**Background**

Offices, post rooms and goods-in counters date incoming paper by hand many times a day. A separate ink pad is slow and dirties the fingers. We want a small self-inking date stamp that stands on the desk, prints month, day and year in one line with one press, and inks itself again when released.

**Goals**

- The date fits the 25 × 5 mm date box on printed forms, in characters at least 3 mm high.
- It prints any day of the year, for at least ten years.
- One press of 40 N or less, with one hand, gives a full print.
- The user sets the date with a finger, without touching inked type.
- The date stays as set in use, even if the handle is let go at the bottom and flies back.
- The user changes the ink pad without tools and cannot fit it upside down.
- It lasts 100 prints a working day for five years, about 125,000 prints.

**Constraints**

- Volume: 500,000 a year.
- Size at rest: at most 80 mm high, 50 mm wide and 35 mm deep, to stand in a desk tidy.
- Mass: at most 30 g.
- Use: indoors, 5 to 35 °C, with the water-based stamp ink that we already sell.
- Works cost: at most €1.20, packed.
- Means: we are an office-products firm with a toolroom, press shop, plastics moulding, printing and an assembly hall with riveting, gluing and ultrasonic equipment. Regular suppliers do die casting, turned parts, wire and springs, rubber moulding, plating, screws, and cut foam, film and card.

**Design reasoning**

## What the date box and the desk tidy ask

The type has to reach a pad at rest and the paper when pressed, and the setting mechanism must travel with it. Three load cases matter:

- a 40 N press, possibly all on one side of the handle;
- a finger turning the date;
- a handle released at the bottom.

I choose characters 3.8 mm high, which leaves 0.6 mm above and below in the 5 mm box. With gaps between them, the characters need a pitch of 4.5 mm.

## Choices that shape the stamp

| Question | Taken | Weighed | Why it loses |
|---|---|---|---|
| Carrying the type | Rubber bands over a bar, each turned by a wheel | Rigid type wheels | The finger turns the inked type itself |
| The day | Tens band and units band | One band of 31 days | 31 × 4.5 = 140 mm of band makes a loop about 64 mm long; tray and stroke take the stamp past 80 mm |
| Reaching the pad | Half turn, pad overhead | Quarter turn, pad behind | Type to wheel rim is 27 mm, pad and tray back 6 mm; walls and play take it past 35 mm |
| Turning the unit | Fixed studs in the frame | Swinging yoke | One more moving piece with its own pivots, against the cost target |
| Return spring | One, above the unit | One in each side | Two 5 mm springs with 1 mm walls add 12 mm: 53 mm wide |
| Frame | Moulded | Bent 1 mm steel | 2,480 mm³ weighs 19 g of the 30 g allowed, and still needs moulded studs and ledges |

Twelve months set twelve places on every band. The year band then covers twelve years.

## Turning the type over in 20.4 mm

Each end of the band unit is a cheek with a trunnion, held in the handle's leg and running in a slot in the frame. A guide pin 4 mm from the trunnion runs in the same slot and keeps the unit straight. Two side pins, also at 4 mm, complete a three-toothed pinion. Two studs in each upright, with a hollow between them, are its rack.

Half a turn at 4 mm radius takes π × 4 = 12.6 mm. The other 7.8 mm of stroke is split into two straight runs of 3.9 mm. The type therefore leaves the pad squarely, and points down before it enters the foot.

For the last 2 mm the slot narrows to 3.2 mm on 3 mm pins. The unit can then lean by 0.2 / 4, or 2.9°: 0.19 mm over the type's height, which the rubber has to take up.

Height follows: 47 mm of frame, 20.4 mm of stroke and 3.6 mm of ribs and roof make 71 mm.

## Pressing hard enough, and no further

The spring is 0.7 mm wire, 11.5 mm across, with five active coils: Gd⁴/8D³n = 0.39 N/mm. From 34 mm free it is 27.6 mm long at rest (2.5 N) and 7.2 mm at the bottom (10.4 N). Solid height is 8 × 0.7 = 5.6 mm. A 40 N press leaves about 30 N for the type.

As drawn, the type reaches 0.57 mm past the foot, and 0.47 mm once the trunnions' play is taken up. Ribs in the handle's roof then land on the frame and limit the squeeze.

If all 40 N goes through one trunnion, its root sees 40 × 2.7 / 2.65 = 41 MPa. Acetal yields at about 65 MPa. That covers a single press: the root is drawn sharp, and its radius and its fatigue over 125,000 prints must be worked out before release.

## Keeping the date where the finger left it

Each wheel is one piece with an eight-sided drum, so an eighth of a turn moves one character. A lug behind each band block fits the seats on the drum. At the bar, the printing block's lug lies in a channel and must climb an edge to leave it.

The bands are moulded short by a factor of 1.05, so their tension makes this a detent without a pawl. The wheel rim stands 2.4 mm beyond the type on the drum, to keep the finger off the ink.

## A pad that fits one way up

The tray slides through a tunnel in the frame, and a sprung catch at each side clicks into it. Its rails are 29.2 mm wide. Above rail height the tunnel is 28.4 mm wide, so an upside-down tray jams. The type sits 1.4 mm inside the tray's rim, so the user holds the handle about 2 mm down to change it.

## Materials and tools for 500,000 a year

Moulding suits this volume, and it lets studs, pins, catches and guides cost no extra pieces.

| Piece | Material | Process and what it asks |
|---|---|---|
| Handle | ABS | Moulded; core from below, side cores for the trunnion holes |
| Frame | ABS | Moulded with slides; channels open below, side-pin lanes open above |
| Foot | ABS | Moulded, straight pull; same plastic as the frame for welding |
| Cheek, 2 | Acetal | Moulded along its pins; one shape serves both sides |
| Backing bar | Acetal | Moulded, cored from below; staked |
| Wheel axle | ABS | Moulded, parted along its axis so it needs no taper; staked |
| Wheels, 2 wide, 2 narrow | Acetal | Moulded along the axis; 0.8 mm discs |
| Bands, 4 | NBR, 70 Shore A | Vulcanised in engraved segments round a mandrel |
| Tray | PP | Moulded, straight pull; water-based ink does not attack it |
| Pad | Open-cell foam | Die-cut oversize, pressed in, inked |
| Divider | PET film, 0.3 mm | Die-cut; keeps the two day bands apart |
| Spring | Spring steel, zinc plated | Coiled with closed ends |

Acetal cheeks run on the ABS frame, and acetal wheels on the ABS axle. The spring, the bands, the cut foam and the cut film are bought in; the ink is the one we already sell.

## Building from the inside out

1. Set the axle and bar in one cheek.
2. Add the month wheel and its band, then the tens, divider, units and year.
3. Fit the second cheek and stake all four studs.
4. Slide the unit, type down, into the frame's open lower end and roll it up the studs.
5. Weld on the foot, which closes that end.
6. Drop in the spring and push on the handle until its legs snap over the trunnions.
7. Press the pad into the tray, hold the handle down and slide the tray in.

## Check against the brief

| Target | Verdict |
|---|---|
| Date in 25 × 5 mm, characters 3 mm or more | Met: 21 × 3.8 mm |
| Any day, ten years | Met for stamps in use by the start of 2027: twelve years, 2025 to 2036. Later ones need a new year band |
| Print at 40 N or less | To be tested: estimate 18 to 26 N, about 10 N more if the unit leans by all its play |
| Finger setting, clean | To be tested. Clean: the rims stand 2.4 mm beyond the type on the drum, but up to 7 mm apart, so a soft fingertip may sag between them. Effort: estimate 3 to 4.7 N on a wide wheel |
| Date stays set in a fly-back | To be tested: estimated wheel swing up to 38°, let-go at about 40° |
| Pad change without tools, one way up | Met: slid by hand; upside down, 29.2 mm rails meet a 28.4 mm tunnel |
| 125,000 prints | Not met as drawn: a fly-back may bend the guide pins. Also to be tested: the spring sees about 910 MPa at the bottom (8FD/πd³ × 1.09), and its wire grade is still to be chosen |
| 80 × 50 × 35 mm at rest | Met: 71 × 41 × 28 mm |
| 30 g | Met: 25 g, and under 28 g even if 2.4 cm³ of ink comes on top |
| 5 to 35 °C, our water-based ink | To be tested: fly-back at 35 °C, where the bands are softest, wheel effort at 5 °C, and the bands after a soak in the ink |
| €1.20 | Not costed: pieces, assembly and packing must be added up before release; served by fixed studs, one cheek shape, two wheel shapes and no screws |

Weak spots I accept:

- The ribs land only at about 56 N by estimate, so a hard press squeezes the type first.
- A block's edge can stand 0.15 mm back until the paper presses it flat.
- There is no lock: the user holds the handle down to set the date.
- The catches hold the tray with only about 3 N, enough for its few grams.
- During the stroke the wheels swing out to 19.5 mm behind the middle.

Two I don't accept. The fly-back margin is thin, so the rubber must not be softer than about 65 Shore A. The bar's channel must hold the lug harder; the slope of its flanks and the rounding of its edges are to be worked out against the finger's effort, since a hard, short, dry band may already need 6.5 N at a wide wheel.

And in a fly-back the blow on the guide pins is estimated at 80 MPa, above acetal's yield of about 65, and may bend them or mark the slots. The pins must be made stronger, but more thickness alone is no sure cure. At 3.3 mm the stress falls to 80 × (3 / 3.3)³ = 60 MPa if the blow stays the same. A stiffer pin is struck harder, though: if its bending takes up the whole blow, 80 × 3 / 3.3 = 73 MPa remain. Thicker pins also widen the slots and thin the studs. Still to be worked out, and not yet in the model, are the size and root of the pins, the studs that this leaves, and whether the slots can catch the pins more softly. I hold back the release of cheek, frame, handle and backing bar until they have stood repeated fly-backs.

design.py (build123d, millimetres) builds the pieces and their assembly, and ends with product, the parts list, where each made piece names the folder of its shop programs. Its other words: bodies: what moves as one, the first standing still; joins: how the copies of a body hold; joints: a tree, each at 0 in the pose drawn; after: joints that move first; holds_by: the pair that keeps a setting, or hand, or load; stops: copies that meet at the end of a range; followers: pushed along until they touch; springs: their two ends; order: each copy with the way it comes from, and how far; show: about six seconds of the product at work; set: formed after fitting; comes_out: pulls right out; bends: pressed aside as the other moves; limbs: a latch, tab or flap that bends as part of its piece; carries: the load of its use; yearly: how many are made in a year; spec: the ratings, loads, sizes and flows of such a product; aside: pushed off its place meanwhile; unit: two parts of one bought reducer or screw.

FILE: design.py
"""Self-inking date stamp: four rubber bands on a unit that a fixed cam turns over between pad and paper."""
from functools import cache
from math import cos, pi, radians, sin, sqrt, tan

from build123d import *


DRAFT = 0.5  # degrees
SLOPE = tan(radians(DRAFT))
PLAY = 0.15  # a side, between mouldings that pass each other
FIT = 0.1  # a side, in bearings, on the handle's guides and where the slots square the type; end play of each wheel
CLOSE = 0.03  # a side, round pegs
EDGE = 0.3  # broken edges and small lands

# Heights are above the paper, at rest; _X and _Y sizes are from the middle.
STROKE, PAD_CHANGE = 20.4, 2  # how far the handle is pressed to print, and to free the tray
OVERRUN = 0.2  # the slots go on above the rest position, so that the spring bears on the pad
PIVOT_Z, WHEEL_Z = 27.6, 18.1
PIN_D, PIN_CIRCLE = 3, 4  # the three pins of a cheek are a lantern pinion of this pitch radius
CAM_Z, CAM_PITCH = PIVOT_Z - STROKE / 2, PIN_CIRCLE * pi / 2
CAM_PLAY, FUNNEL = 0.3, 4.2  # round the pins as they roll; the slot is close from this far under the cam's middle

FOOT_H, FOOT_LAND, FOOT_BOW, FOOT_DRAFT = 2.5, 0.5, 2.5, 6
WINDOW_X, WINDOW_Y, WINDOW_CORNER, WINDOW_SLANT = 14.1, 9.6, 2, 1.2
PEG_X, PEG_Y, PEG_T, PEG_W, PEG_L = 15.6, 7.3, 1.2, 1.8, 1.6  # one under each leg of the frame
RIDGE_H, MELT = 0.6, 0.3  # the energy director on each peg, and how much of it melts down

FRAME_X, FRAME_TOP, CORNER_X, CORNER_Y = 17.1, 47, 1.9, 1.2
FRAME_Y = 10
OPENING_X, LEDGE_X, LEDGE_T = 14.1, 13.7, 1.3
CHANNEL_X, CHANNEL_Y, CHANNEL_TOP, LANE_X = 15.6, 6, 31.2, 12.5
TUNNEL_X, TUNNEL_Z, TUNNEL_TOP, MOUTH_ANGLE = 14.75, 33.8, 41.1, 25
KEY_X = 14.2  # above the rails the tunnel is too narrow for them, so that no tray goes in upside down
CATCH_Z, CATCH_H = 36.9, 1.8
CATCH_X, CATCH_ANGLE, ARM_ROOT, ARM_TIP, ARM_T, ARM_SLIT, ARM_BEND = 13.6, 30, -7, 1.3, 1.2, 1, 4.5  # a springy arm in each wall of the tunnel
SEAT_Z, HEAD_WALL, HEAD_LEAD, WELL_R = 42.2, 2.2, 0.8, 2

TRAY_X, TRAY_Z, TRAY_H, TRAY_BEVEL = 14.1, 34, 7, 1
TRAY_Y, TRAY_WALL, TRAY_ROOF, PAD_T, PAD_R, PAD_SQUEEZE = 10.4, 1.2, 1, 5, 1, 0.5
BEAD, BEAD_Z, BEAD_L = 0.2, 1, 21
RAIL_X, RAIL_H = 14.6, 1.8
RAIL_LEAD = 3

HANDLE_TOP, HANDLE_X, LEG_Z, LEG_R = 71, 20.2, 21.4, 5
FACE_Z, FACE_X, FACE_TOP_X, FLANK_TOP, FLANK_EDGE = 47.1, 14.4, 17.2, 68.2, 1
FACE_Y, FACE_LEAN, FACE_R, FLANK_Y, FLANK_R = 14, 5.5, 7, 10, 4.5
NOTCH_Z, NOTCH_X, NOTCH_TOP_X, NOTCH_BEVEL, FACET_Y, FACET_ANGLE = 46.2, 16.2, 14.3, 1.4, 11.8, 20
STEP_Z, STEP, STEP_END = 36.1, 0.15, 24
HANDLE_ROOF, HANDLE_WALL, INNER_LEAN, INNER_R, RIB_Y, RIB_T = 1.7, 2.8, 1.5, 4.8, 7, 1.2
GUIDE_Y, LAND, RAMP_X = 7.4, 2, 17.8  # of the guides in the corners and the ramps in the legs

SPRING_D, SPRING_WIRE, SPRING_COILS, SPRING_FREE = 11.5, 0.7, 5, 34
SPRING_RECESS = 0.5  # in the handle's roof, so that the coils stay apart at full stroke
SPRING_L = HANDLE_TOP - HANDLE_ROOF + SPRING_RECESS - SEAT_Z
RING_H, RING_LEAD = 3, 0.7

PITCH, POSITIONS, DRUM_TEETH = 4.5, 12, 8  # the pitch of the drums, and of a band on them
STRETCH = 1.05  # a band is made this much too short: its tension keeps a lug in the bar's channel
BLOCK_L, BLOCK_H, RELIEF, TYPE_H, TYPE_LINE, TYPE_DRAFT = 3.9, 1.45, 0.7, 3.8, 0.35, 8
LETTER_W, DAY_W, YEAR_W = 1.8, 1.7, 1.35  # widths of the characters
WEB, LUG_L, LUG_H, LUG_PLAY = 0.5, 2.4, 0.4, 0.3  # a lug behind each block, and its play a side between the drum's teeth
LOOP_R = PITCH / 2 / tan(pi / DRUM_TEETH)  # from the wheel axis to the middle of the web, round the drum
LOOP_TOP = PITCH / 2 + sqrt((3 * PITCH) ** 2 - (LOOP_R - PITCH / 2) ** 2)  # and over the bar

WHEEL_D, SERRATIONS, SERRATION = 20, 90, 0.25
WHEEL_T = 0.8  # the thinnest disc that fills in acetal
WIDE, NARROW = 6.8, 2.6  # widths of the bands; each drum is longer by PLAY
DIVIDER_D, DIVIDER_T = 14.4, 0.3
NARROW_X = DIVIDER_T / 2 + FIT + PLAY + NARROW + WHEEL_T  # outer faces of the wheels
WIDE_X = NARROW_X + FIT + PLAY + WIDE + WHEEL_T
AXLE_D, JOURNAL_D, DRUM_HUB_D, DRUM_WALL, DRUM_LEAD = 4, 3, 5.9, 0.8, 0.6
GATE_R, GATE_ROOM, GATE_TRACK = 3.1, 0.6, 1.8  # a wheel's gate; depth and width of the room that its vestige runs in

CHEEK_X, CHEEK_T, CHEEK_R = WIDE_X + FIT, 1.4, 5.7
HUB_X, HUB_DROP, CHEEK_TOP_X, CHEEK_TOP_Y = 13.9, 2.7, 12.6, 2.6
BOSS_D, BOSS_X, CORE_D, GUIDE_PIN_X, TRUNNION_X = 5.4, 15.4, 2, 16.9, 19
RACK_Y = BOSS_D / 2 + PLAY  # the tips of the frame's studs
NECK, FLARE = 0.8, 0.4  # of the staked ends of axle and bar
BAR_BOTTOM, BAR_TOP = 10.5, LOOP_TOP - WEB / 2  # above the wheel axis
BAR_W, BAR_R, BAR_DRAFT, BAR_WALL, TENON_W, TENON_H, TENON_Z = 4.1, 0.6, 1, 1.1, 3, 1.2, 13.8
BAR_Y = BAR_W / 2 + (BAR_TOP - BAR_BOTTOM) * tan(radians(BAR_DRAFT))
JOURNAL, TENON = Circle(JOURNAL_D / 2), Pos(0, TENON_Z) * RectangleRounded(TENON_W, TENON_H, EDGE)  # sections of the studs of axle and bar

# What the bands print, from the bar down the front and up the back.
MONTHS = "JAN DEC NOV OCT SEP AUG JUL JUN MAY APR MAR FEB".split()
TENS, UNITS = "04321-" * 2, "76543210--98"
YEARS = [str(2025 + (5 - k) % POSITIONS) for k in range(POSITIONS)]
# Even strokes of the printing type on a grid of 4 x 8: x and y of each corner, with r where it is round
STROKES = {
    "0": "04 08r 48r 44, 44 40r 00r 04", "1": "06 38 30", "2": "06 08r 48r 45 00 40", "3": "06 08r 48r 44r 14, 14 44r 40r 00r 02",
    "4": "28 02 42, 34 30", "5": "48 08 05 45r 40r 00r 02", "6": "38 08r 00r 40r 45r 05", "7": "08 48 10", "-": "04 44",
    "8": "28 08r 04r 44r 40r 20, 28 48r 44r 04r 00r 20", "9": "10 40r 48r 08r 03r 43", "A": "00 28 40, 13 33",
    "B": "00 08 48r 44r 04, 04 44r 40r 00", "C": "46 48r 08r 00r 40r 42", "D": "00 08, 08 48r 40r 00", "E": "48 08 00 40, 04 34",
    "F": "48 08 00, 04 34", "G": "46 48r 08r 00r 40r 44 24", "J": "48 40r 00r 02", "L": "08 00 40", "M": "00 08 23 48 40",
    "N": "00 08 40 48", "P": "00 08 48r 44r 04", "R": "00 08 48r 44r 04, 24 40", "S": "46 48r 08r 04r 44r 40r 00r 02",
    "T": "08 48, 28 20", "U": "08 00r 40r 48", "V": "08 20 48", "Y": "08 24 48, 24 20", ("4", YEAR_W): "28 02 42, 44 40"}


def both_sides(*right):
    """A face from the corners of its right half."""
    with BuildSketch(mode=Mode.PRIVATE) as sketch:
        Polygon(*right, *[(-x, y) for x, y in reversed(right) if x], align=None)
    return sketch.sketch


def frame_plan(depth=FRAME_Y):
    """The frame from above; its bevelled corners guide the handle."""
    x = FRAME_X - CORNER_X - (depth - FRAME_Y) * CORNER_X / CORNER_Y
    side = FRAME_X - FRAME_Y * SLOPE
    return both_sides((x, -depth), (side, CORNER_Y - FRAME_Y), (FRAME_X, 0), (side, FRAME_Y - CORNER_Y), (x, depth))


def bevelled(half, z0, z1, bevel):
    """Front view of the tray or its tunnel."""
    return both_sides((half, z0), (half, z1 - bevel), (half - bevel, z1))


def spring_ring(plane):
    """The ring that leads in and centres one end of the spring."""
    radius = SPRING_D / 2 - SPRING_WIRE - PLAY
    with BuildPart(mode=Mode.PRIVATE) as ring:
        with BuildSketch(Plane.XZ):
            Polygon((radius - RIB_T, 0), (radius, 0), (radius - CLOSE, RING_H / 2), (radius - RING_LEAD, RING_H), (radius - RIB_T + FIT, RING_H), align=None)
        revolve()
    return plane * ring.part


def pegs(play=0):
    """The pegs that tie the frame's four legs to the foot; with play, their sockets."""
    with BuildPart(mode=Mode.PRIVATE) as four:
        # A peg ends in an energy director, a 90 degree ridge drawn into the socket's floor; its melt fills the socket's corners
        end = [(PEG_T / 2 + play, -PEG_L)] if play else [(0, -PEG_L - MELT), (PEG_T / 2, RIDGE_H - PEG_L - MELT)]
        with BuildSketch(Plane.XZ.offset(-PEG_Y), Plane.XZ.offset(PEG_Y)):
            with Locations((-PEG_X, FOOT_H), (PEG_X, FOOT_H)):
                add(both_sides(*end, (PEG_T / 2 + play, 0)))
        extrude(amount=PEG_W / 2 + play, both=True)
    return four.part


def catches():
    """The V of each catch, and of its notch in the tray, from above."""
    with BuildSketch(mode=Mode.PRIVATE) as vees:
        half = (KEY_X + FIT - CATCH_X) / tan(radians(CATCH_ANGLE))
        Polygon((CATCH_X, 0), (KEY_X + FIT, -half), (KEY_X + FIT, half), align=None)
        fillet(vees.vertices().sort_by(Axis.X)[0], EDGE)
        mirror(about=Plane.YZ)
    return vees.sketch


def cam_gap():
    """The hollow that a pin rolls into, between flanks that follow its cycloid."""
    r = PIN_D / 2 + CAM_PLAY
    flank = [(PIN_CIRCLE * cos(a) + r * sin(a / 2), PIN_CIRCLE * (a - sin(a)) + r * cos(a / 2)) for a in map(radians, (0, 60, 85))]
    with BuildSketch(mode=Mode.PRIVATE) as gap:
        with BuildLine():
            upper = ThreePointArc(*flank)
            lower = ThreePointArc(*[(y, -z) for y, z in flank])
            ThreePointArc(upper @ 0, (PIN_CIRCLE + r, 0), lower @ 0)
            Line(upper @ 1, lower @ 1)
        make_face()
    return gap.sketch


def frame_opening():
    """The room between the uprights, with a channel in each for the cheek's pins, less the rack."""
    with BuildPart(mode=Mode.PRIVATE) as room:
        with BuildSketch(Plane.XY.offset(CHANNEL_TOP)):
            Rectangle(2 * CHANNEL_X, 2 * CHANNEL_Y)
        extrude(amount=FOOT_H - CHANNEL_TOP, taper=-DRAFT)
        with BuildSketch(Plane.YZ):
            with Locations((RACK_Y, CAM_Z - CAM_PITCH)):
                Rectangle(FRAME_Y, CHANNEL_TOP, align=Align.MIN)
            with Locations((0, CAM_Z - CAM_PITCH)):
                add(cam_gap(), mode=Mode.SUBTRACT)
        extrude(amount=FRAME_X, both=True, mode=Mode.SUBTRACT)
        ledge = TUNNEL_Z - LEDGE_T
        with BuildSketch(Plane.XZ):
            add(both_sides((OPENING_X + (ledge - FOOT_H) * SLOPE, FOOT_H), (OPENING_X, ledge), (LEDGE_X, ledge), (LEDGE_X, TUNNEL_Z)))
        extrude(amount=FRAME_Y, both=True)
    return room.part


def frame_lanes():
    """The lane of the side pin in each upright: it ends on the upper stud and is open to the top."""
    depth, z = CHANNEL_X + FIT - LANE_X, CAM_Z + CAM_PITCH
    with BuildPart(mode=Mode.PRIVATE) as lanes:
        with BuildSketch(Plane.YZ.offset(LANE_X)):
            with Locations((0, z)):
                add(cam_gap())
                Rectangle(2 * RACK_Y, CHANNEL_TOP, mode=Mode.SUBTRACT)
        extrude(amount=depth)
        with BuildSketch(Plane.XY.offset(z)):
            with Locations((LANE_X, RACK_Y)):
                Rectangle(depth, PIN_CIRCLE + PIN_D / 2 + CAM_PLAY - RACK_Y, align=Align.MIN)
        extrude(amount=FRAME_TOP - z, taper=-DRAFT)
        mirror(about=Plane.YZ)
    return lanes.part


def frame_slots():
    """All that is cut into the right upright from the side."""
    close, wide = PIN_D / 2 + FIT, PIN_D / 2 + PLAY
    with BuildPart(mode=Mode.PRIVATE) as slots:
        with BuildSketch(Plane.YZ.offset(LANE_X)):
            top = PIVOT_Z + OVERRUN - PLAY  # the slot of trunnion and guide pin closes in on them above the paper
            add(both_sides((close, 0), (close, CAM_Z - FUNNEL), (wide, CAM_Z - FUNNEL + 1), (wide, top)))
            with Locations((0, top)):
                Circle(wide)
            with Locations((0, CAM_Z)):  # hollow between the studs
                add(cam_gap())
            with Locations((ARM_ROOT, CATCH_Z - ARM_SLIT)):  # the window round the catch's arm opens into the lane
                window = Rectangle(PIN_CIRCLE - ARM_SLIT - ARM_ROOT, CATCH_H + 2 * ARM_SLIT, align=Align.MIN)
            with Locations((ARM_ROOT, CATCH_Z)):
                Rectangle(ARM_TIP - ARM_ROOT, CATCH_H, align=Align.MIN, mode=Mode.SUBTRACT)
        extrude(amount=HANDLE_X - LANE_X, dir=(1, 0, 0))
        extrude(Plane.YZ.offset(KEY_X + ARM_T) * window, HANDLE_X - KEY_X - ARM_T)  # room behind the arm
    return slots.part


def frame_tunnel():
    """The tray's tunnel, with a lead-in at each mouth."""
    step = TRAY_Z + RAIL_H + EDGE
    with BuildPart(mode=Mode.PRIVATE) as tunnel:
        with BuildSketch(Plane.XZ):
            add([bevelled(KEY_X, TUNNEL_Z, TUNNEL_TOP, EDGE), both_sides((TUNNEL_X, TUNNEL_Z), (TUNNEL_X, step))])
        extrude(amount=FRAME_Y, taper=-DRAFT)
        with BuildSketch(Plane.XZ.offset(FRAME_Y)):
            add(bevelled(TUNNEL_X + PLAY, TUNNEL_Z - EDGE, TUNNEL_TOP + EDGE, TRAY_BEVEL))
        extrude(amount=2, dir=(0, 1, 0), taper=MOUTH_ANGLE)
        mirror(about=Plane.XZ)
    return tunnel.part


def make_frame():
    with BuildPart() as frame:
        with BuildSketch(Plane.XY.offset(FOOT_H)):
            add(frame_plan())
        extrude(amount=FRAME_TOP - FOOT_H)
        chamfer(frame.edges().group_by(Axis.Z)[-1], HEAD_LEAD)
        chamfer(frame.edges().group_by(Axis.Z)[0], PLAY)
        with BuildSketch(Plane.XY.offset(FRAME_TOP)):  # well of the spring
            RectangleRounded(2 * (FRAME_X - HEAD_WALL), 2 * (FRAME_Y - HEAD_WALL), WELL_R)
        extrude(amount=SEAT_Z - FRAME_TOP, taper=1, mode=Mode.SUBTRACT)
        fillet(frame.edges().filter_by_position(Axis.Z, SEAT_Z - EDGE, SEAT_Z + EDGE), 2 * EDGE)
        add(spring_ring(Plane.XY.offset(SEAT_Z)))
        add([frame_tunnel(), frame_opening(), frame_lanes(), frame_slots(), frame_slots().mirror(Plane.YZ)], mode=Mode.SUBTRACT)
        extrude(Plane.XY.offset(CATCH_Z) * catches(), CATCH_H, dir=(0, 0, 1))  # on the tips of the arms
        add(pegs())
    return frame.part


def make_foot():
    x, y = FRAME_X - CORNER_X, FRAME_Y - CORNER_Y
    with BuildPart() as foot:
        with BuildSketch(Plane.XY.offset(FOOT_H)):
            with BuildLine():
                ThreePointArc((-x, FRAME_Y), (0, FRAME_Y + FOOT_BOW), (x, FRAME_Y))
                Polyline((x, FRAME_Y), (FRAME_X, y), (FRAME_X, -y), (x, -FRAME_Y))
                ThreePointArc((x, -FRAME_Y), (0, -FRAME_Y - FOOT_BOW), (-x, -FRAME_Y))
                Polyline((-x, -FRAME_Y), (-FRAME_X, -y), (-FRAME_X, y), (-x, FRAME_Y))
            make_face()
        extrude(amount=FOOT_H - FOOT_LAND, dir=(0, 0, -1), taper=-FOOT_DRAFT)
        extrude(foot.faces().sort_by(Axis.Z)[0], FOOT_LAND, taper=FOOT_DRAFT)
        with BuildSketch(Plane.XY.offset(FOOT_H)):
            chamfer(Rectangle(2 * WINDOW_X, 2 * WINDOW_Y).vertices(), WINDOW_CORNER)
        mouth = extrude(amount=-FOOT_H, taper=1, mode=Mode.PRIVATE)
        with BuildSketch(Plane.XZ):  # its ends slant like the cheeks
            add(both_sides((WINDOW_X - WINDOW_SLANT, 0), (WINDOW_X - WINDOW_SLANT, FOOT_LAND), (WINDOW_X, FOOT_H)))
        add(mouth & extrude(amount=FRAME_Y, both=True, mode=Mode.PRIVATE), mode=Mode.SUBTRACT)
        add(pegs(CLOSE), mode=Mode.SUBTRACT)
    return foot.part


def handle_profile(half, lean, top, radius):
    """The handle from the side: half deep at FACE_Z, leaning in toward a rounded top."""
    with BuildSketch(mode=Mode.PRIVATE) as profile:
        add(both_sides(*[(half - (z - FACE_Z) * tan(radians(lean)), z) for z in (LEG_Z - 0.5, top)]))
        fillet(profile.vertices().group_by(Axis.Y)[-1], radius)
    return profile.sketch


def leaning(x, z, slope, side):
    """A side plane through (x, z) that moves out by slope for each millimetre up."""
    return Plane((side * (x - slope * z), 0, 0), x_dir=(0, 1, 0), z_dir=(1, 0, -side * slope))


def handle_guides():
    """A drafted rib in each corner, with a low land at each end that runs on the frame and strips off the core."""
    low, high = FOOT_H + STROKE + EDGE, FRAME_TOP - HEAD_LEAD - 2 * EDGE  # clear of the foot, and under the head's bevel
    gaps = {low: FIT, low + LAND: FIT, low + 2 * LAND: FIT + (high - low) * SLOPE, high - LAND: FIT, high: FIT, high + LAND: FIT + EDGE}
    with BuildPart(mode=Mode.PRIVATE) as ribs:
        with BuildSketch(Plane.XY.offset(low)):
            with GridLocations(2 * FRAME_X, 2 * FRAME_Y, 2, 2):
                Rectangle(2 * CORNER_Y, 2 * (FRAME_Y - GUIDE_Y))
        extrude(amount=high + LAND - low, taper=-DRAFT)
        for z, gap in gaps.items():
            with BuildSketch(Plane.XY.offset(z)):
                offset(frame_plan(), gap, kind=Kind.INTERSECTION)
        loft(ruled=True, mode=Mode.SUBTRACT)
    return ribs.part


def handle_hollow():
    """The room inside the handle, the notch in its front and back, and what lies under the legs."""
    top = FRAME_TOP + STROKE
    with BuildPart(mode=Mode.PRIVATE) as hollow:
        with BuildSketch(Plane.XY.offset(HANDLE_TOP)):
            offset(frame_plan(FACE_Y), FIT, kind=Kind.INTERSECTION)
        extrude(amount=LEG_Z - 1 - HANDLE_TOP, taper=-DRAFT)
        add(handle_guides(), mode=Mode.SUBTRACT)
        with BuildSketch(Plane.XZ):  # ramps that spread the legs over the trunnions
            add(both_sides((TRUNNION_X + FIT, LEG_Z - 1), (TRUNNION_X + FIT, LEG_Z), (RAMP_X, PIVOT_Z - PIN_D / 2), (RAMP_X, PIVOT_Z)))
        extrude(amount=PIN_D / 2 + EDGE, both=True)
        with BuildSketch(Plane.YZ):
            add(handle_profile(FACE_Y - HANDLE_WALL, INNER_LEAN, HANDLE_TOP - HANDLE_ROOF, INNER_R))
        extrude(amount=HANDLE_X, both=True, mode=Mode.INTERSECT)
        with BuildSketch(Plane.XY.offset(top)):  # ribs that land on the frame
            with Locations((0, -RIB_Y), (0, RIB_Y)):
                Rectangle(2 * HANDLE_X, RIB_T)
        extrude(amount=HANDLE_TOP - top, taper=-1, mode=Mode.SUBTRACT)
        with BuildSketch(Plane.XY.offset(HANDLE_TOP - HANDLE_ROOF)):  # the spring's recess
            Circle(SPRING_D / 2 + EDGE)
            Circle(SPRING_D / 2 - RIB_T, mode=Mode.SUBTRACT)
        extrude(amount=SPRING_RECESS)
        add(spring_ring(Plane.YX.offset(-SEAT_Z - SPRING_L)), mode=Mode.SUBTRACT)
        with BuildSketch(Plane.XZ):
            add(both_sides((NOTCH_X + (NOTCH_Z - LEG_Z) * SLOPE, LEG_Z - 1), (NOTCH_X, NOTCH_Z - NOTCH_BEVEL), (NOTCH_TOP_X, NOTCH_Z)))
        extrude(amount=FACE_Y + 4, both=True)
        with BuildSketch(Plane((0, -FACET_Y, NOTCH_Z), x_dir=(1, 0, 0), z_dir=(0, -1, -SLOPE))):  # bevel round the notch
            add(both_sides((HANDLE_X, LEG_Z - 1 - NOTCH_Z), (HANDLE_X, -1.5 * NOTCH_BEVEL), (NOTCH_TOP_X, 0.1)))
        mirror(extrude(amount=4, taper=-FACET_ANGLE), about=Plane.XZ)
        with BuildSketch(Plane.YZ):  # rounded ends of the legs
            with Locations((0, LEG_Z)):
                Rectangle(2 * FACET_Y + LEG_R, LEG_R)
                RectangleRounded(2 * FACET_Y + LEG_R, 3 * LEG_R, LEG_R, align=(Align.CENTER, Align.MIN), mode=Mode.SUBTRACT)
        extrude(amount=HANDLE_X + 2, both=True)
    return hollow.part


def handle_side_cut():
    """The step on the outside of the right leg, and the trunnion's hole."""
    x = HANDLE_X + (STEP_Z - STEP_END) * SLOPE + 0.01
    with BuildPart(mode=Mode.PRIVATE) as cut:
        with BuildSketch(Plane.XZ):
            Polygon((x, STEP_END), (x + 2, STEP_END), (x + 2, STEP_Z), (HANDLE_X - STEP, STEP_Z), align=None)
        extrude(amount=FACET_Y - 1, both=True)
        with BuildSketch(Plane.YZ.offset(FRAME_X)):
            with Locations((0, PIVOT_Z)):
                Circle(PIN_D / 2 + FIT)
        extrude(amount=x + 2 - FRAME_X)
    return cut.part

def make_handle():
    splay = (FACE_TOP_X - FACE_X) / (HANDLE_TOP - FACE_Z)
    face = handle_profile(FACE_Y, FACE_LEAN, HANDLE_TOP * sqrt(1 + splay**2), FACE_R)
    flank = handle_profile(FLANK_Y, DRAFT, FLANK_TOP, FLANK_R)
    with BuildPart() as handle:
        loft([leaning(HANDLE_X, STEP_Z, -SLOPE, -1) * flank, leaning(FACE_X, FACE_Z, splay, -1) * face,
              leaning(FACE_X, FACE_Z, splay, 1) * face, leaning(HANDLE_X, STEP_Z, -SLOPE, 1) * flank], ruled=True)
        fillet([edge for k in (0, -1) for edge in handle.faces().sort_by(Axis.X)[k].edges().sort_by(Axis.Z)[1:]], FLANK_EDGE)
        add(handle_hollow(), mode=Mode.SUBTRACT)
        add(handle_side_cut(), mode=Mode.SUBTRACT)
        mirror(handle_side_cut(), about=Plane.YZ, mode=Mode.SUBTRACT)
    return handle.part

def stake(section, recess=0):
    """A stud through the right cheek, spread into a countersink; with a recess, its hole."""
    with BuildPart(mode=Mode.PRIVATE) as stud:
        extrude(Plane.YZ.offset(CHEEK_X) * section, NECK)
        extrude(stud.faces().sort_by(Axis.X)[-1], FLARE, taper=-45)
        if recess:
            extrude(stud.faces().sort_by(Axis.X)[-1], recess)
    return stud.part


def gate_track():
    """A ring groove in the cheek's inner face, in which the wide wheel's gate runs free."""
    with BuildPart(mode=Mode.PRIVATE) as track:
        with BuildSketch():
            with Locations((CHEEK_X, GATE_R)):
                Trapezoid(GATE_TRACK, GATE_ROOM, 80, rotation=-90, align=(Align.CENTER, Align.MIN))
        revolve(axis=Axis.X)
    return track.part


@cache
def make_cheek():
    """The right cheek, with the wheel axis at its origin; the left one is the same piece turned round."""
    pivot, top = PIVOT_Z - WHEEL_Z, TRAY_Z - WHEEL_Z
    with BuildPart() as cheek:
        with BuildSketch(Plane.YZ.offset(CHEEK_X)):
            with Locations((0, pivot / 2)):
                SlotCenterToCenter(pivot, 2 * CHEEK_R, rotation=90)
            add(both_sides((CHEEK_R - 0.5, pivot), (CHEEK_TOP_Y, top)))
        extrude(amount=HUB_X - CHEEK_X)
        with BuildSketch(Plane.XZ):  # thin below the hub, and slanted above it to pass the tray and the foot
            x = CHEEK_X + CHEEK_T
            Polygon((CHEEK_X, -CHEEK_R - 1), (x, -CHEEK_R - 1), (x, pivot - HUB_DROP), (HUB_X, pivot - HUB_DROP), (HUB_X, pivot + BOSS_D / 2 + EDGE),
                    (CHEEK_TOP_X, top), (CHEEK_X, top), align=None)
        extrude(amount=CHEEK_R + 1, both=True, mode=Mode.INTERSECT)
        with BuildSketch(Plane.YZ.offset(CHEEK_X)):  # boss and side pins
            with Locations((0, pivot)):
                Circle(BOSS_D / 2)
                with PolarLocations(PIN_CIRCLE, 2):
                    Circle(PIN_D / 2)
        extrude(amount=BOSS_X - CHEEK_X)
        for z, end in (pivot - PIN_CIRCLE, GUIDE_PIN_X), (pivot, TRUNNION_X):  # guide pin and trunnion
            with BuildSketch(Plane.YZ.offset(CHEEK_X)):
                with Locations((0, z)):
                    Circle(PIN_D / 2)
            extrude(amount=end - CHEEK_X)
            chamfer(cheek.edges().group_by(Axis.X)[-1], EDGE)
        with BuildSketch(Plane.YZ.offset(CHEEK_X)):  # the boss is cored out
            with Locations((0, pivot)):
                Circle(CORE_D / 2)
        extrude(amount=HUB_X - CHEEK_X, taper=1, mode=Mode.SUBTRACT)
        add([stake(JOURNAL, CHEEK_T), stake(TENON, CHEEK_T), gate_track()], mode=Mode.SUBTRACT)
    return cheek.part


def lug(play=0):
    """The lug under a block's back, with flanks of 45 degrees; with play, its seat in bar or drum."""
    with BuildSketch(mode=Mode.PRIVATE) as section:
        Trapezoid(LUG_L + 2 * play, LUG_H, 45, rotation=180, align=(Align.CENTER, Align.MIN))
        fillet(section.vertices().group_by(Axis.Y)[0], EDGE)
    return section.sketch


def bar_pocket():
    with BuildPart(mode=Mode.PRIVATE) as pocket:
        with BuildSketch(Plane.XY.offset(BAR_BOTTOM)):
            Rectangle(2 * (CHEEK_X - BAR_WALL), 2 * (BAR_Y - BAR_WALL))
        extrude(amount=BAR_TOP - LUG_H - BAR_BOTTOM - BAR_WALL, taper=BAR_DRAFT)
        fillet(pocket.edges().filter_by_position(Axis.Z, BAR_BOTTOM + EDGE, BAR_TOP), EDGE)
    return pocket.part


def make_bar():
    with BuildPart() as bar:
        with BuildSketch(Plane.YZ) as section:
            add(both_sides((BAR_Y, BAR_BOTTOM), (BAR_W / 2, BAR_TOP)))
            fillet(section.vertices().group_by(Axis.Y)[-1], BAR_R)  # the lugs climb over these edges
            with Locations((0, BAR_TOP)):  # the channel that holds the printing block by its lug
                add(lug(FIT), mode=Mode.SUBTRACT)
            fillet(section.vertices().group_by(Axis.Y)[-1].sort_by(Axis.X)[1:3], EDGE)
        extrude(amount=CHEEK_X, both=True)
        mirror(add(stake(TENON)), about=Plane.YZ)
        add(bar_pocket(), mode=Mode.SUBTRACT)
    return bar.part


def make_axle():
    with BuildPart() as axle:
        Cylinder(AXLE_D / 2, 2 * CHEEK_X, rotation=(0, 90, 0))
        mirror(add(stake(JOURNAL)), about=Plane.YZ)
    return axle.part


@cache
def make_wheel(band):
    radius, length = LOOP_R - WEB / 2, WHEEL_T + band + PLAY
    tip = radius / cos(pi / DRUM_TEETH)
    with BuildPart() as wheel:
        with BuildSketch():  # a sprocket: a flat for each block, with a seat that drives it by its lug
            fillet(RegularPolygon(tip, DRUM_TEETH, rotation=180 / DRUM_TEETH).vertices(), BAR_R)
            with PolarLocations(radius, DRUM_TEETH):
                add(lug(LUG_PLAY), rotation=-90, mode=Mode.SUBTRACT)
        extrude(amount=length)
        Cone(tip - DRUM_LEAD + length, tip - DRUM_LEAD, length, align=(Align.CENTER, Align.CENTER, Align.MIN), mode=Mode.INTERSECT)  # lead-in
        with BuildSketch():  # cored out between rim and hub
            Circle(radius - LUG_H - DRUM_WALL)
            Circle(DRUM_HUB_D / 2, mode=Mode.SUBTRACT)
        extrude(amount=length, taper=-DRAFT, mode=Mode.SUBTRACT)
        with Locations((0, 0, length)):  # the hub stops short of the next wheel's gate
            Cylinder(GATE_R + GATE_TRACK / 2, 2 * GATE_ROOM, mode=Mode.SUBTRACT)
        with BuildSketch():
            Polygon(*[Vector(WHEEL_D / 2 - SERRATION * (k % 2), 0).rotate(Axis.Z, 180 * k / SERRATIONS) for k in range(2 * SERRATIONS)], align=None)
        extrude(amount=WHEEL_T)
        Hole(AXLE_D / 2 + FIT)
    return wheel.part


def make_wide_wheel():
    return make_wheel(WIDE)


def make_narrow_wheel():
    return make_wheel(NARROW)


def make_divider():
    with BuildPart() as divider:
        with BuildSketch():
            Circle(DIVIDER_D / 2)
            Circle(AXLE_D / 2 + PLAY, mode=Mode.SUBTRACT)
        extrude(amount=DIVIDER_T)
    return divider.part


@cache
def character(sign, width):
    """One character on sloping shoulders, with its printing face at z = 0."""
    w, h = width - TYPE_LINE, TYPE_H - TYPE_LINE
    with BuildPart(mode=Mode.PRIVATE) as relief:
        with BuildSketch():
            for stroke in STROKES.get((sign, width), STROKES[sign.replace("O", "0")]).split(","):
                corners = stroke.split()
                with BuildLine(mode=Mode.PRIVATE) as line:
                    points = [(w * (int(c[0]) / 4 - 0.5), h * (int(c[1]) / 8 - 0.5)) for c in corners]
                    if "r" in stroke:
                        FilletPolyline(*points, radius=[0.4 * w * ("r" in c) for c in corners[1:-1]])
                    else:
                        Polyline(*points)
                for edge in line.edges():
                    SlotArc(edge, TYPE_LINE)
        extrude(amount=RELIEF, dir=(0, 0, 1))
        draft(relief.faces().filter_by(Plane.XY, reverse=True), Plane.XY, -TYPE_DRAFT)
        Box(PITCH, BLOCK_L, PITCH, mode=Mode.INTERSECT)
    return relief.part


def band_loop():
    """The hinges between the blocks of a free band that hangs on the bar, from there down the front and up the back."""
    top, side = Vector(-PITCH / 2, LOOP_TOP), Vector(-LOOP_R, PITCH / 2)
    front = [top + (side - top) * (k / 3) for k in range(4)] + [Vector(-LOOP_R, -PITCH / 2), Vector(-PITCH / 2, -LOOP_R)]
    return [Vector(way * p.X / STRETCH, LOOP_TOP - (LOOP_TOP - p.Y) / STRETCH) for way in (1, -1) for p in front[::way]]


def band_inside():
    """What a free band encloses, without its lugs."""
    with BuildSketch(mode=Mode.PRIVATE) as inside:
        Polygon(*band_loop(), align=None)
        offset(amount=-WEB / 2, kind=Kind.INTERSECTION)
        fillet(inside.vertices(), BAR_R)
    return inside.sketch


def make_band(wide, words, width):
    """Stiff blocks on a web so limp that any of them lies flat on the bar; their raised, mirrored type is the printing die.
    It is drawn and moulded unstretched, as it hangs on the bar, so the drum overlaps it by its stretch"""
    loop = band_loop()
    links = [((a + b) / 2, (a - b).normalized()) for a, b in zip(loop[-1:] + loop, loop)]
    with BuildPart() as band:
        with BuildSketch(Plane.YZ):
            offset(band_inside(), WEB)
            with Locations(*[Plane(at, x_dir=way) for at, way in links]):
                add(both_sides((BLOCK_L / 2, -WEB / 2), (BLOCK_L / 2, BLOCK_H - WEB / 2)))
            add(band_inside(), mode=Mode.SUBTRACT)
            with Locations(*[Plane(at, x_dir=way) for at, way in links]):
                add(Pos(0, -WEB / 2) * lug())
        extrude(amount=wide / 2, both=True)
        signs = []
        for (at, way), word in zip(links, words):
            face = Plane((0, at.X, at.Y), x_dir=(1, 0, 0), z_dir=(0, way.Y, -way.X)).offset(WEB / 2 - BLOCK_H - RELIEF)
            signs += [face * place * character(sign, width) for place, sign in zip(GridLocations((wide - FIT) / len(word), 0, len(word), 1), word)]
        add(signs)
    return band.part


def make_month_band():
    return make_band(WIDE, MONTHS, LETTER_W)


def make_tens_band():
    return make_band(NARROW, TENS, DAY_W)


def make_units_band():
    return make_band(NARROW, UNITS, DAY_W)


def make_year_band():
    return make_band(WIDE, YEARS, YEAR_W)


def tray_pocket():
    with BuildPart(mode=Mode.PRIVATE) as pocket:
        with BuildSketch():
            RectangleRounded(2 * (TRAY_X - TRAY_WALL), 2 * (TRAY_Y - TRAY_WALL), PAD_R)
        extrude(amount=TRAY_H - TRAY_ROOF, taper=DRAFT)
        fillet(pocket.edges().group_by(Axis.Z)[-1], EDGE)
        with Locations(*[(0, side * (TRAY_Y - TRAY_WALL + BEAD), BEAD_Z) for side in (-1, 1)]):  # beads that bite into the pad
            Cylinder(2 * BEAD, BEAD_L, rotation=(0, 90, 0), mode=Mode.SUBTRACT)
    return pocket.part


def make_tray():
    """A closed tub, open only where the type meets the pad."""
    with BuildPart() as tray:
        with BuildSketch():
            RectangleRounded(2 * TRAY_X, 2 * TRAY_Y, EDGE)
        extrude(amount=TRAY_H, taper=DRAFT)
        with BuildSketch(Plane.XZ):
            add(bevelled(TRAY_X + FIT, 0, TRAY_H, TRAY_BEVEL))
        extrude(amount=TRAY_Y, both=True, mode=Mode.INTERSECT)
        chamfer([face.edges().sort_by(Axis.Z)[-1] for face in (tray.faces().sort_by(Axis.Y)[k] for k in (0, -1))], PLAY)
        with BuildSketch():  # rails that run on the ledges, with a long lead-in each way
            x, y = TRAY_X - FIT, TRAY_Y - EDGE
            add(both_sides((x, -y), (RAIL_X, RAIL_LEAD - y), (RAIL_X, y - RAIL_LEAD), (x, y)))
        extrude(amount=RAIL_H)
        extrude(Plane.XY.offset(CATCH_Z - TRAY_Z - 2 * EDGE) * catches(), TRAY_H, dir=(0, 0, 1), mode=Mode.SUBTRACT)  # a notch outside each end wall
        add(tray_pocket(), mode=Mode.SUBTRACT)
    return tray.part


def make_pad():
    with BuildPart() as pad:
        with BuildSketch():
            RectangleRounded(2 * (TRAY_X - TRAY_WALL + PAD_SQUEEZE), 2 * (TRAY_Y - TRAY_WALL + PAD_SQUEEZE), PAD_R + PAD_SQUEEZE)
        extrude(amount=PAD_T)
    return pad.part


def make_spring():
    """The room that the coil takes at rest."""
    with BuildPart() as spring:
        with BuildSketch():
            Circle(SPRING_D / 2)
            Circle(SPRING_D / 2 - SPRING_WIRE, mode=Mode.SUBTRACT)
        extrude(amount=SPRING_L)
    return spring.part


def on_axle(x, turn=0):
    return Location((x, 0, WHEEL_Z), (0, turn, 0))


if __name__ == "__main__":
    wide_band, narrow_band = WIDE_X - WHEEL_T - (WIDE + PLAY) / 2, NARROW_X - WHEEL_T - (NARROW + PLAY) / 2
    assembly = Compound(children=[
        Location() * make_frame(),  # Frame-1
        Location() * make_foot(),  # Foot-1
        Location() * make_handle(),  # Handle-1
        Location((0, 0, SEAT_Z)) * make_spring(),  # Spring-1
        Location((0, 0, TRAY_Z)) * make_tray(),  # Pad tray-1
        Location((0, 0, TRAY_Z + TRAY_H - TRAY_ROOF - PAD_T)) * make_pad(),  # Ink pad-1
        *[Location((0, 0, WHEEL_Z), (0, 0, turn)) * make_cheek() for turn in (180, 0)],  # Cheek
        on_axle(0) * make_bar(),  # Backing bar-1
        on_axle(0) * make_axle(),  # Wheel axle-1
        *[on_axle(side * WIDE_X, -side * 90) * make_wide_wheel() for side in (-1, 1)],  # Wide wheel
        *[on_axle(side * NARROW_X, -side * 90) * make_narrow_wheel() for side in (-1, 1)],  # Narrow wheel
        on_axle(-DIVIDER_T / 2, 90) * make_divider(),  # Divider-1
        on_axle(-wide_band) * make_month_band(),  # Month band-1
        on_axle(-narrow_band) * make_tens_band(),  # Tens band-1
        on_axle(narrow_band) * make_units_band(),  # Units band-1
        on_axle(wide_band) * make_year_band(),  # Year band-1
    ])

WHEELS = {"month": ("Wide wheel-1", "Month band-1"), "tens": ("Narrow wheel-1", "Tens band-1"),
          "units": ("Narrow wheel-2", "Units band-1"), "year": ("Wide wheel-2", "Year band-1")}
UNIT = ["Cheek-1", "Cheek-2", "Backing bar-1", "Wheel axle-1", "Divider-1", *[band for _, band in WHEELS.values()]]
CATCHES = {"left catch": -1, "right catch": 1}
BLACK, WHITE = "#2e2f33 plastic", "#dddbd8 plastic"

product = {
    "name": "Self-inking date stamp",
    "yearly": 500000,
    "pieces": {
        "Frame": {"folder": "frame", "material": "ABS", "finish": BLACK},
        "Foot": {"folder": "foot", "material": "ABS", "finish": BLACK},
        "Handle": {"folder": "handle", "material": "ABS", "finish": "#1c1e24 plastic"},
        "Spring": {"folder": "spring", "material": "spring steel", "finish": "zinc steel"},
        "Pad tray": {"folder": "pad_tray", "material": "PP", "finish": BLACK},
        "Ink pad": {"folder": "ink_pad", "material": "foam", "finish": "black rubber"},  # open cells, soaked with ink once in the tray
        "Cheek": {"folder": "cheek", "material": "acetal (POM)", "finish": BLACK},
        "Backing bar": {"folder": "backing_bar", "material": "acetal (POM)", "finish": BLACK, "set": True},
        "Wheel axle": {"folder": "wheel_axle", "material": "ABS", "finish": BLACK, "set": True},
        "Wide wheel": {"folder": "wide_wheel", "material": "acetal (POM)", "finish": BLACK},
        "Narrow wheel": {"folder": "narrow_wheel", "material": "acetal (POM)", "finish": BLACK},
        "Divider": {"folder": "divider", "material": "PET", "finish": BLACK},
        # The bands are of 70 Shore A: softer ones stretch so far that a wheel can swing on to the next character
        **{f"{name.title()} band": {"folder": f"{name}_band", "material": "rubber NBR", "finish": WHITE} for name in WHEELS},
    },
    "bodies": {"frame": ["Frame-1"], "handle": ["Handle-1"], "tray": ["Pad tray-1", "Ink pad-1"], "unit": UNIT,
               **{name: [wheel] for name, (wheel, _) in WHEELS.items()}},
    "joins": [["Foot-1", "Frame-1", "weld"], ["Ink pad-1", "Pad tray-1", "press"],  # the foot by ultrasound, on the energy directors in its four sockets
              *[["Handle-1", f"Cheek-{k}", "snap"] for k in (1, 2)],
              *[[copy, f"Cheek-{k}", "stake"] for k in (1, 2) for copy in ("Backing bar-1", "Wheel axle-1")]],  # staked once both cheeks are on
    "joints": [
        {"name": "press", "type": "slide", "on": "frame", "moves": "handle", "at": [0, 0, PIVOT_Z], "axis": [0, 0, -1], "range": [-OVERRUN, STROKE]},
        {"name": "flip", "type": "hinge", "on": "handle", "moves": "unit", "at": [0, 0, PIVOT_Z], "axis": [1, 0, 0], "range": [-3, 183]},
        {"name": "tray", "type": "slide", "on": "frame", "moves": "tray", "at": [0, 0, TRAY_Z], "axis": [0, -1, 0], "range": [-2 * TRAY_Y - 1, 2 * TRAY_Y + 1],
         "comes_out": True, "after": {"press": PAD_CHANGE}, "holds_by": ["right catch", "Pad tray-1"]},
        # The stretched band draws one block's lug into the bar's channel, and holds its wheel by the lugs between the drum's teeth
        *[{"name": name, "type": "hinge", "on": "unit", "moves": name, "at": [0, 0, WHEEL_Z], "axis": [1, 0, 0], "holds_by": [band, wheel]}
          for name, (wheel, band) in WHEELS.items()]],
    "limbs": [{"name": name, "of": "Frame-1", "box": [[side * KEY_X - 1.5, ARM_ROOT, CATCH_Z - EDGE], [side * KEY_X + 1.5, ARM_TIP + EDGE, CATCH_Z + CATCH_H + EDGE]],
               "at": [side * (KEY_X + ARM_T / 2), ARM_ROOT, CATCH_Z], "axis": [0, 0, -side], "range": [0, ARM_BEND]} for name, side in CATCHES.items()],
    "followers": [{"joint": "flip", "between": ["Cheek-1", "Frame-1"], "toward": -1, "runs_on": 90},
                  *[{"joint": name, "between": [name, "Pad tray-1"], "toward": -1} for name in CATCHES]],
    "bends": [[band, wheel] for wheel, band in WHEELS.values()],  # each drum stretches its band
    # The slots' ends stop the handle when the tray is out; with the tray in, the type comes to rest in the pad at 0.
    "stops": [{"joint": "press", "at": -OVERRUN, "between": ["Cheek-1", "Frame-1"]}, {"joint": "press", "at": STROKE, "between": ["Handle-1", "Frame-1"]}],
    "springs": [{"copy": "Spring-1", "from": ["frame", [0, 0, SEAT_Z]], "to": ["handle", [0, 0, SEAT_Z + SPRING_L]]}],
    "order": [
        {"put": ["Frame-1"]},
        *[{"group": name, "steps": [{"put": [WHEELS[name][0]]}, {"put": [WHEELS[name][1]], "from": [way, 0, 0], "travel": 10}]}
          for name, way in (("tens", 1), ("units", -1), ("year", -1))],
        {"group": "unit", "steps": [{"put": ["Cheek-1"]}, {"put": ["Wheel axle-1", "Backing bar-1"], "from": [1, 0, 0], "travel": 10},
                                    *[{"put": [copy], "from": [1, 0, 0], "travel": 30} for copy in (*WHEELS["month"], "@tens", "Divider-1", "@units", "@year", "Cheek-2")]]},
        {"put": ["@unit"], "from": [0, 0, -1], "travel": 40},  # it enters the slots type down, and rolls up the rack as on a return stroke
        {"put": ["Foot-1"], "from": [0, 0, -1], "travel": 10},
        {"put": ["Spring-1"], "from": [0, 0, 1], "travel": 10},
        {"put": ["Handle-1"], "from": [0, 0, 1], "travel": 55},  # its legs spring over the trunnions, while a nest holds the cheeks up
        {"group": "tray", "steps": [{"put": ["Pad tray-1"]}, {"put": ["Ink pad-1"], "from": [0, 0, -1], "travel": 10}]},
        {"put": ["@tray"], "from": [0, -1, 0], "travel": 30,  # with the handle held a little down
         "aside": {copy: [0, 0, -PAD_CHANGE] for copy in ["Handle-1", *UNIT, *[wheel for wheel, _ in WHEELS.values()]]}}],
    # A date is set with the handle held half down, clear of the pad
    "show": [{"move": {"press": STROKE / 2}, "seconds": 1, "steady": True}, {"move": {"month": 90, "tens": 45, "units": -45, "year": -45}, "seconds": 0.8},
             {"move": {"press": STROKE}, "seconds": 1, "steady": True}, {"move": {"press": PAD_CHANGE}, "seconds": 1.8, "steady": True},
             {"move": {"tray": 15}, "seconds": 0.6}, {"move": {"tray": 0}, "seconds": 0.5}, {"move": {"press": 0}, "seconds": 0.3}],
    "carries": [{"on": ["Handle-1"], "newtons": 40}],
    # The work is the print, at up to 40 N, and the turn is idle; a hand's full 150 N acts only on the ribs at the end of the stroke
    "spec": {"size": [41, 28, 71], "grams": 25, "loads": [{"joint": "press", "newtons": 40}],
             "work": [{"drive": "press", "by": "hand", "out": "flip", "travel": 180}]},
}
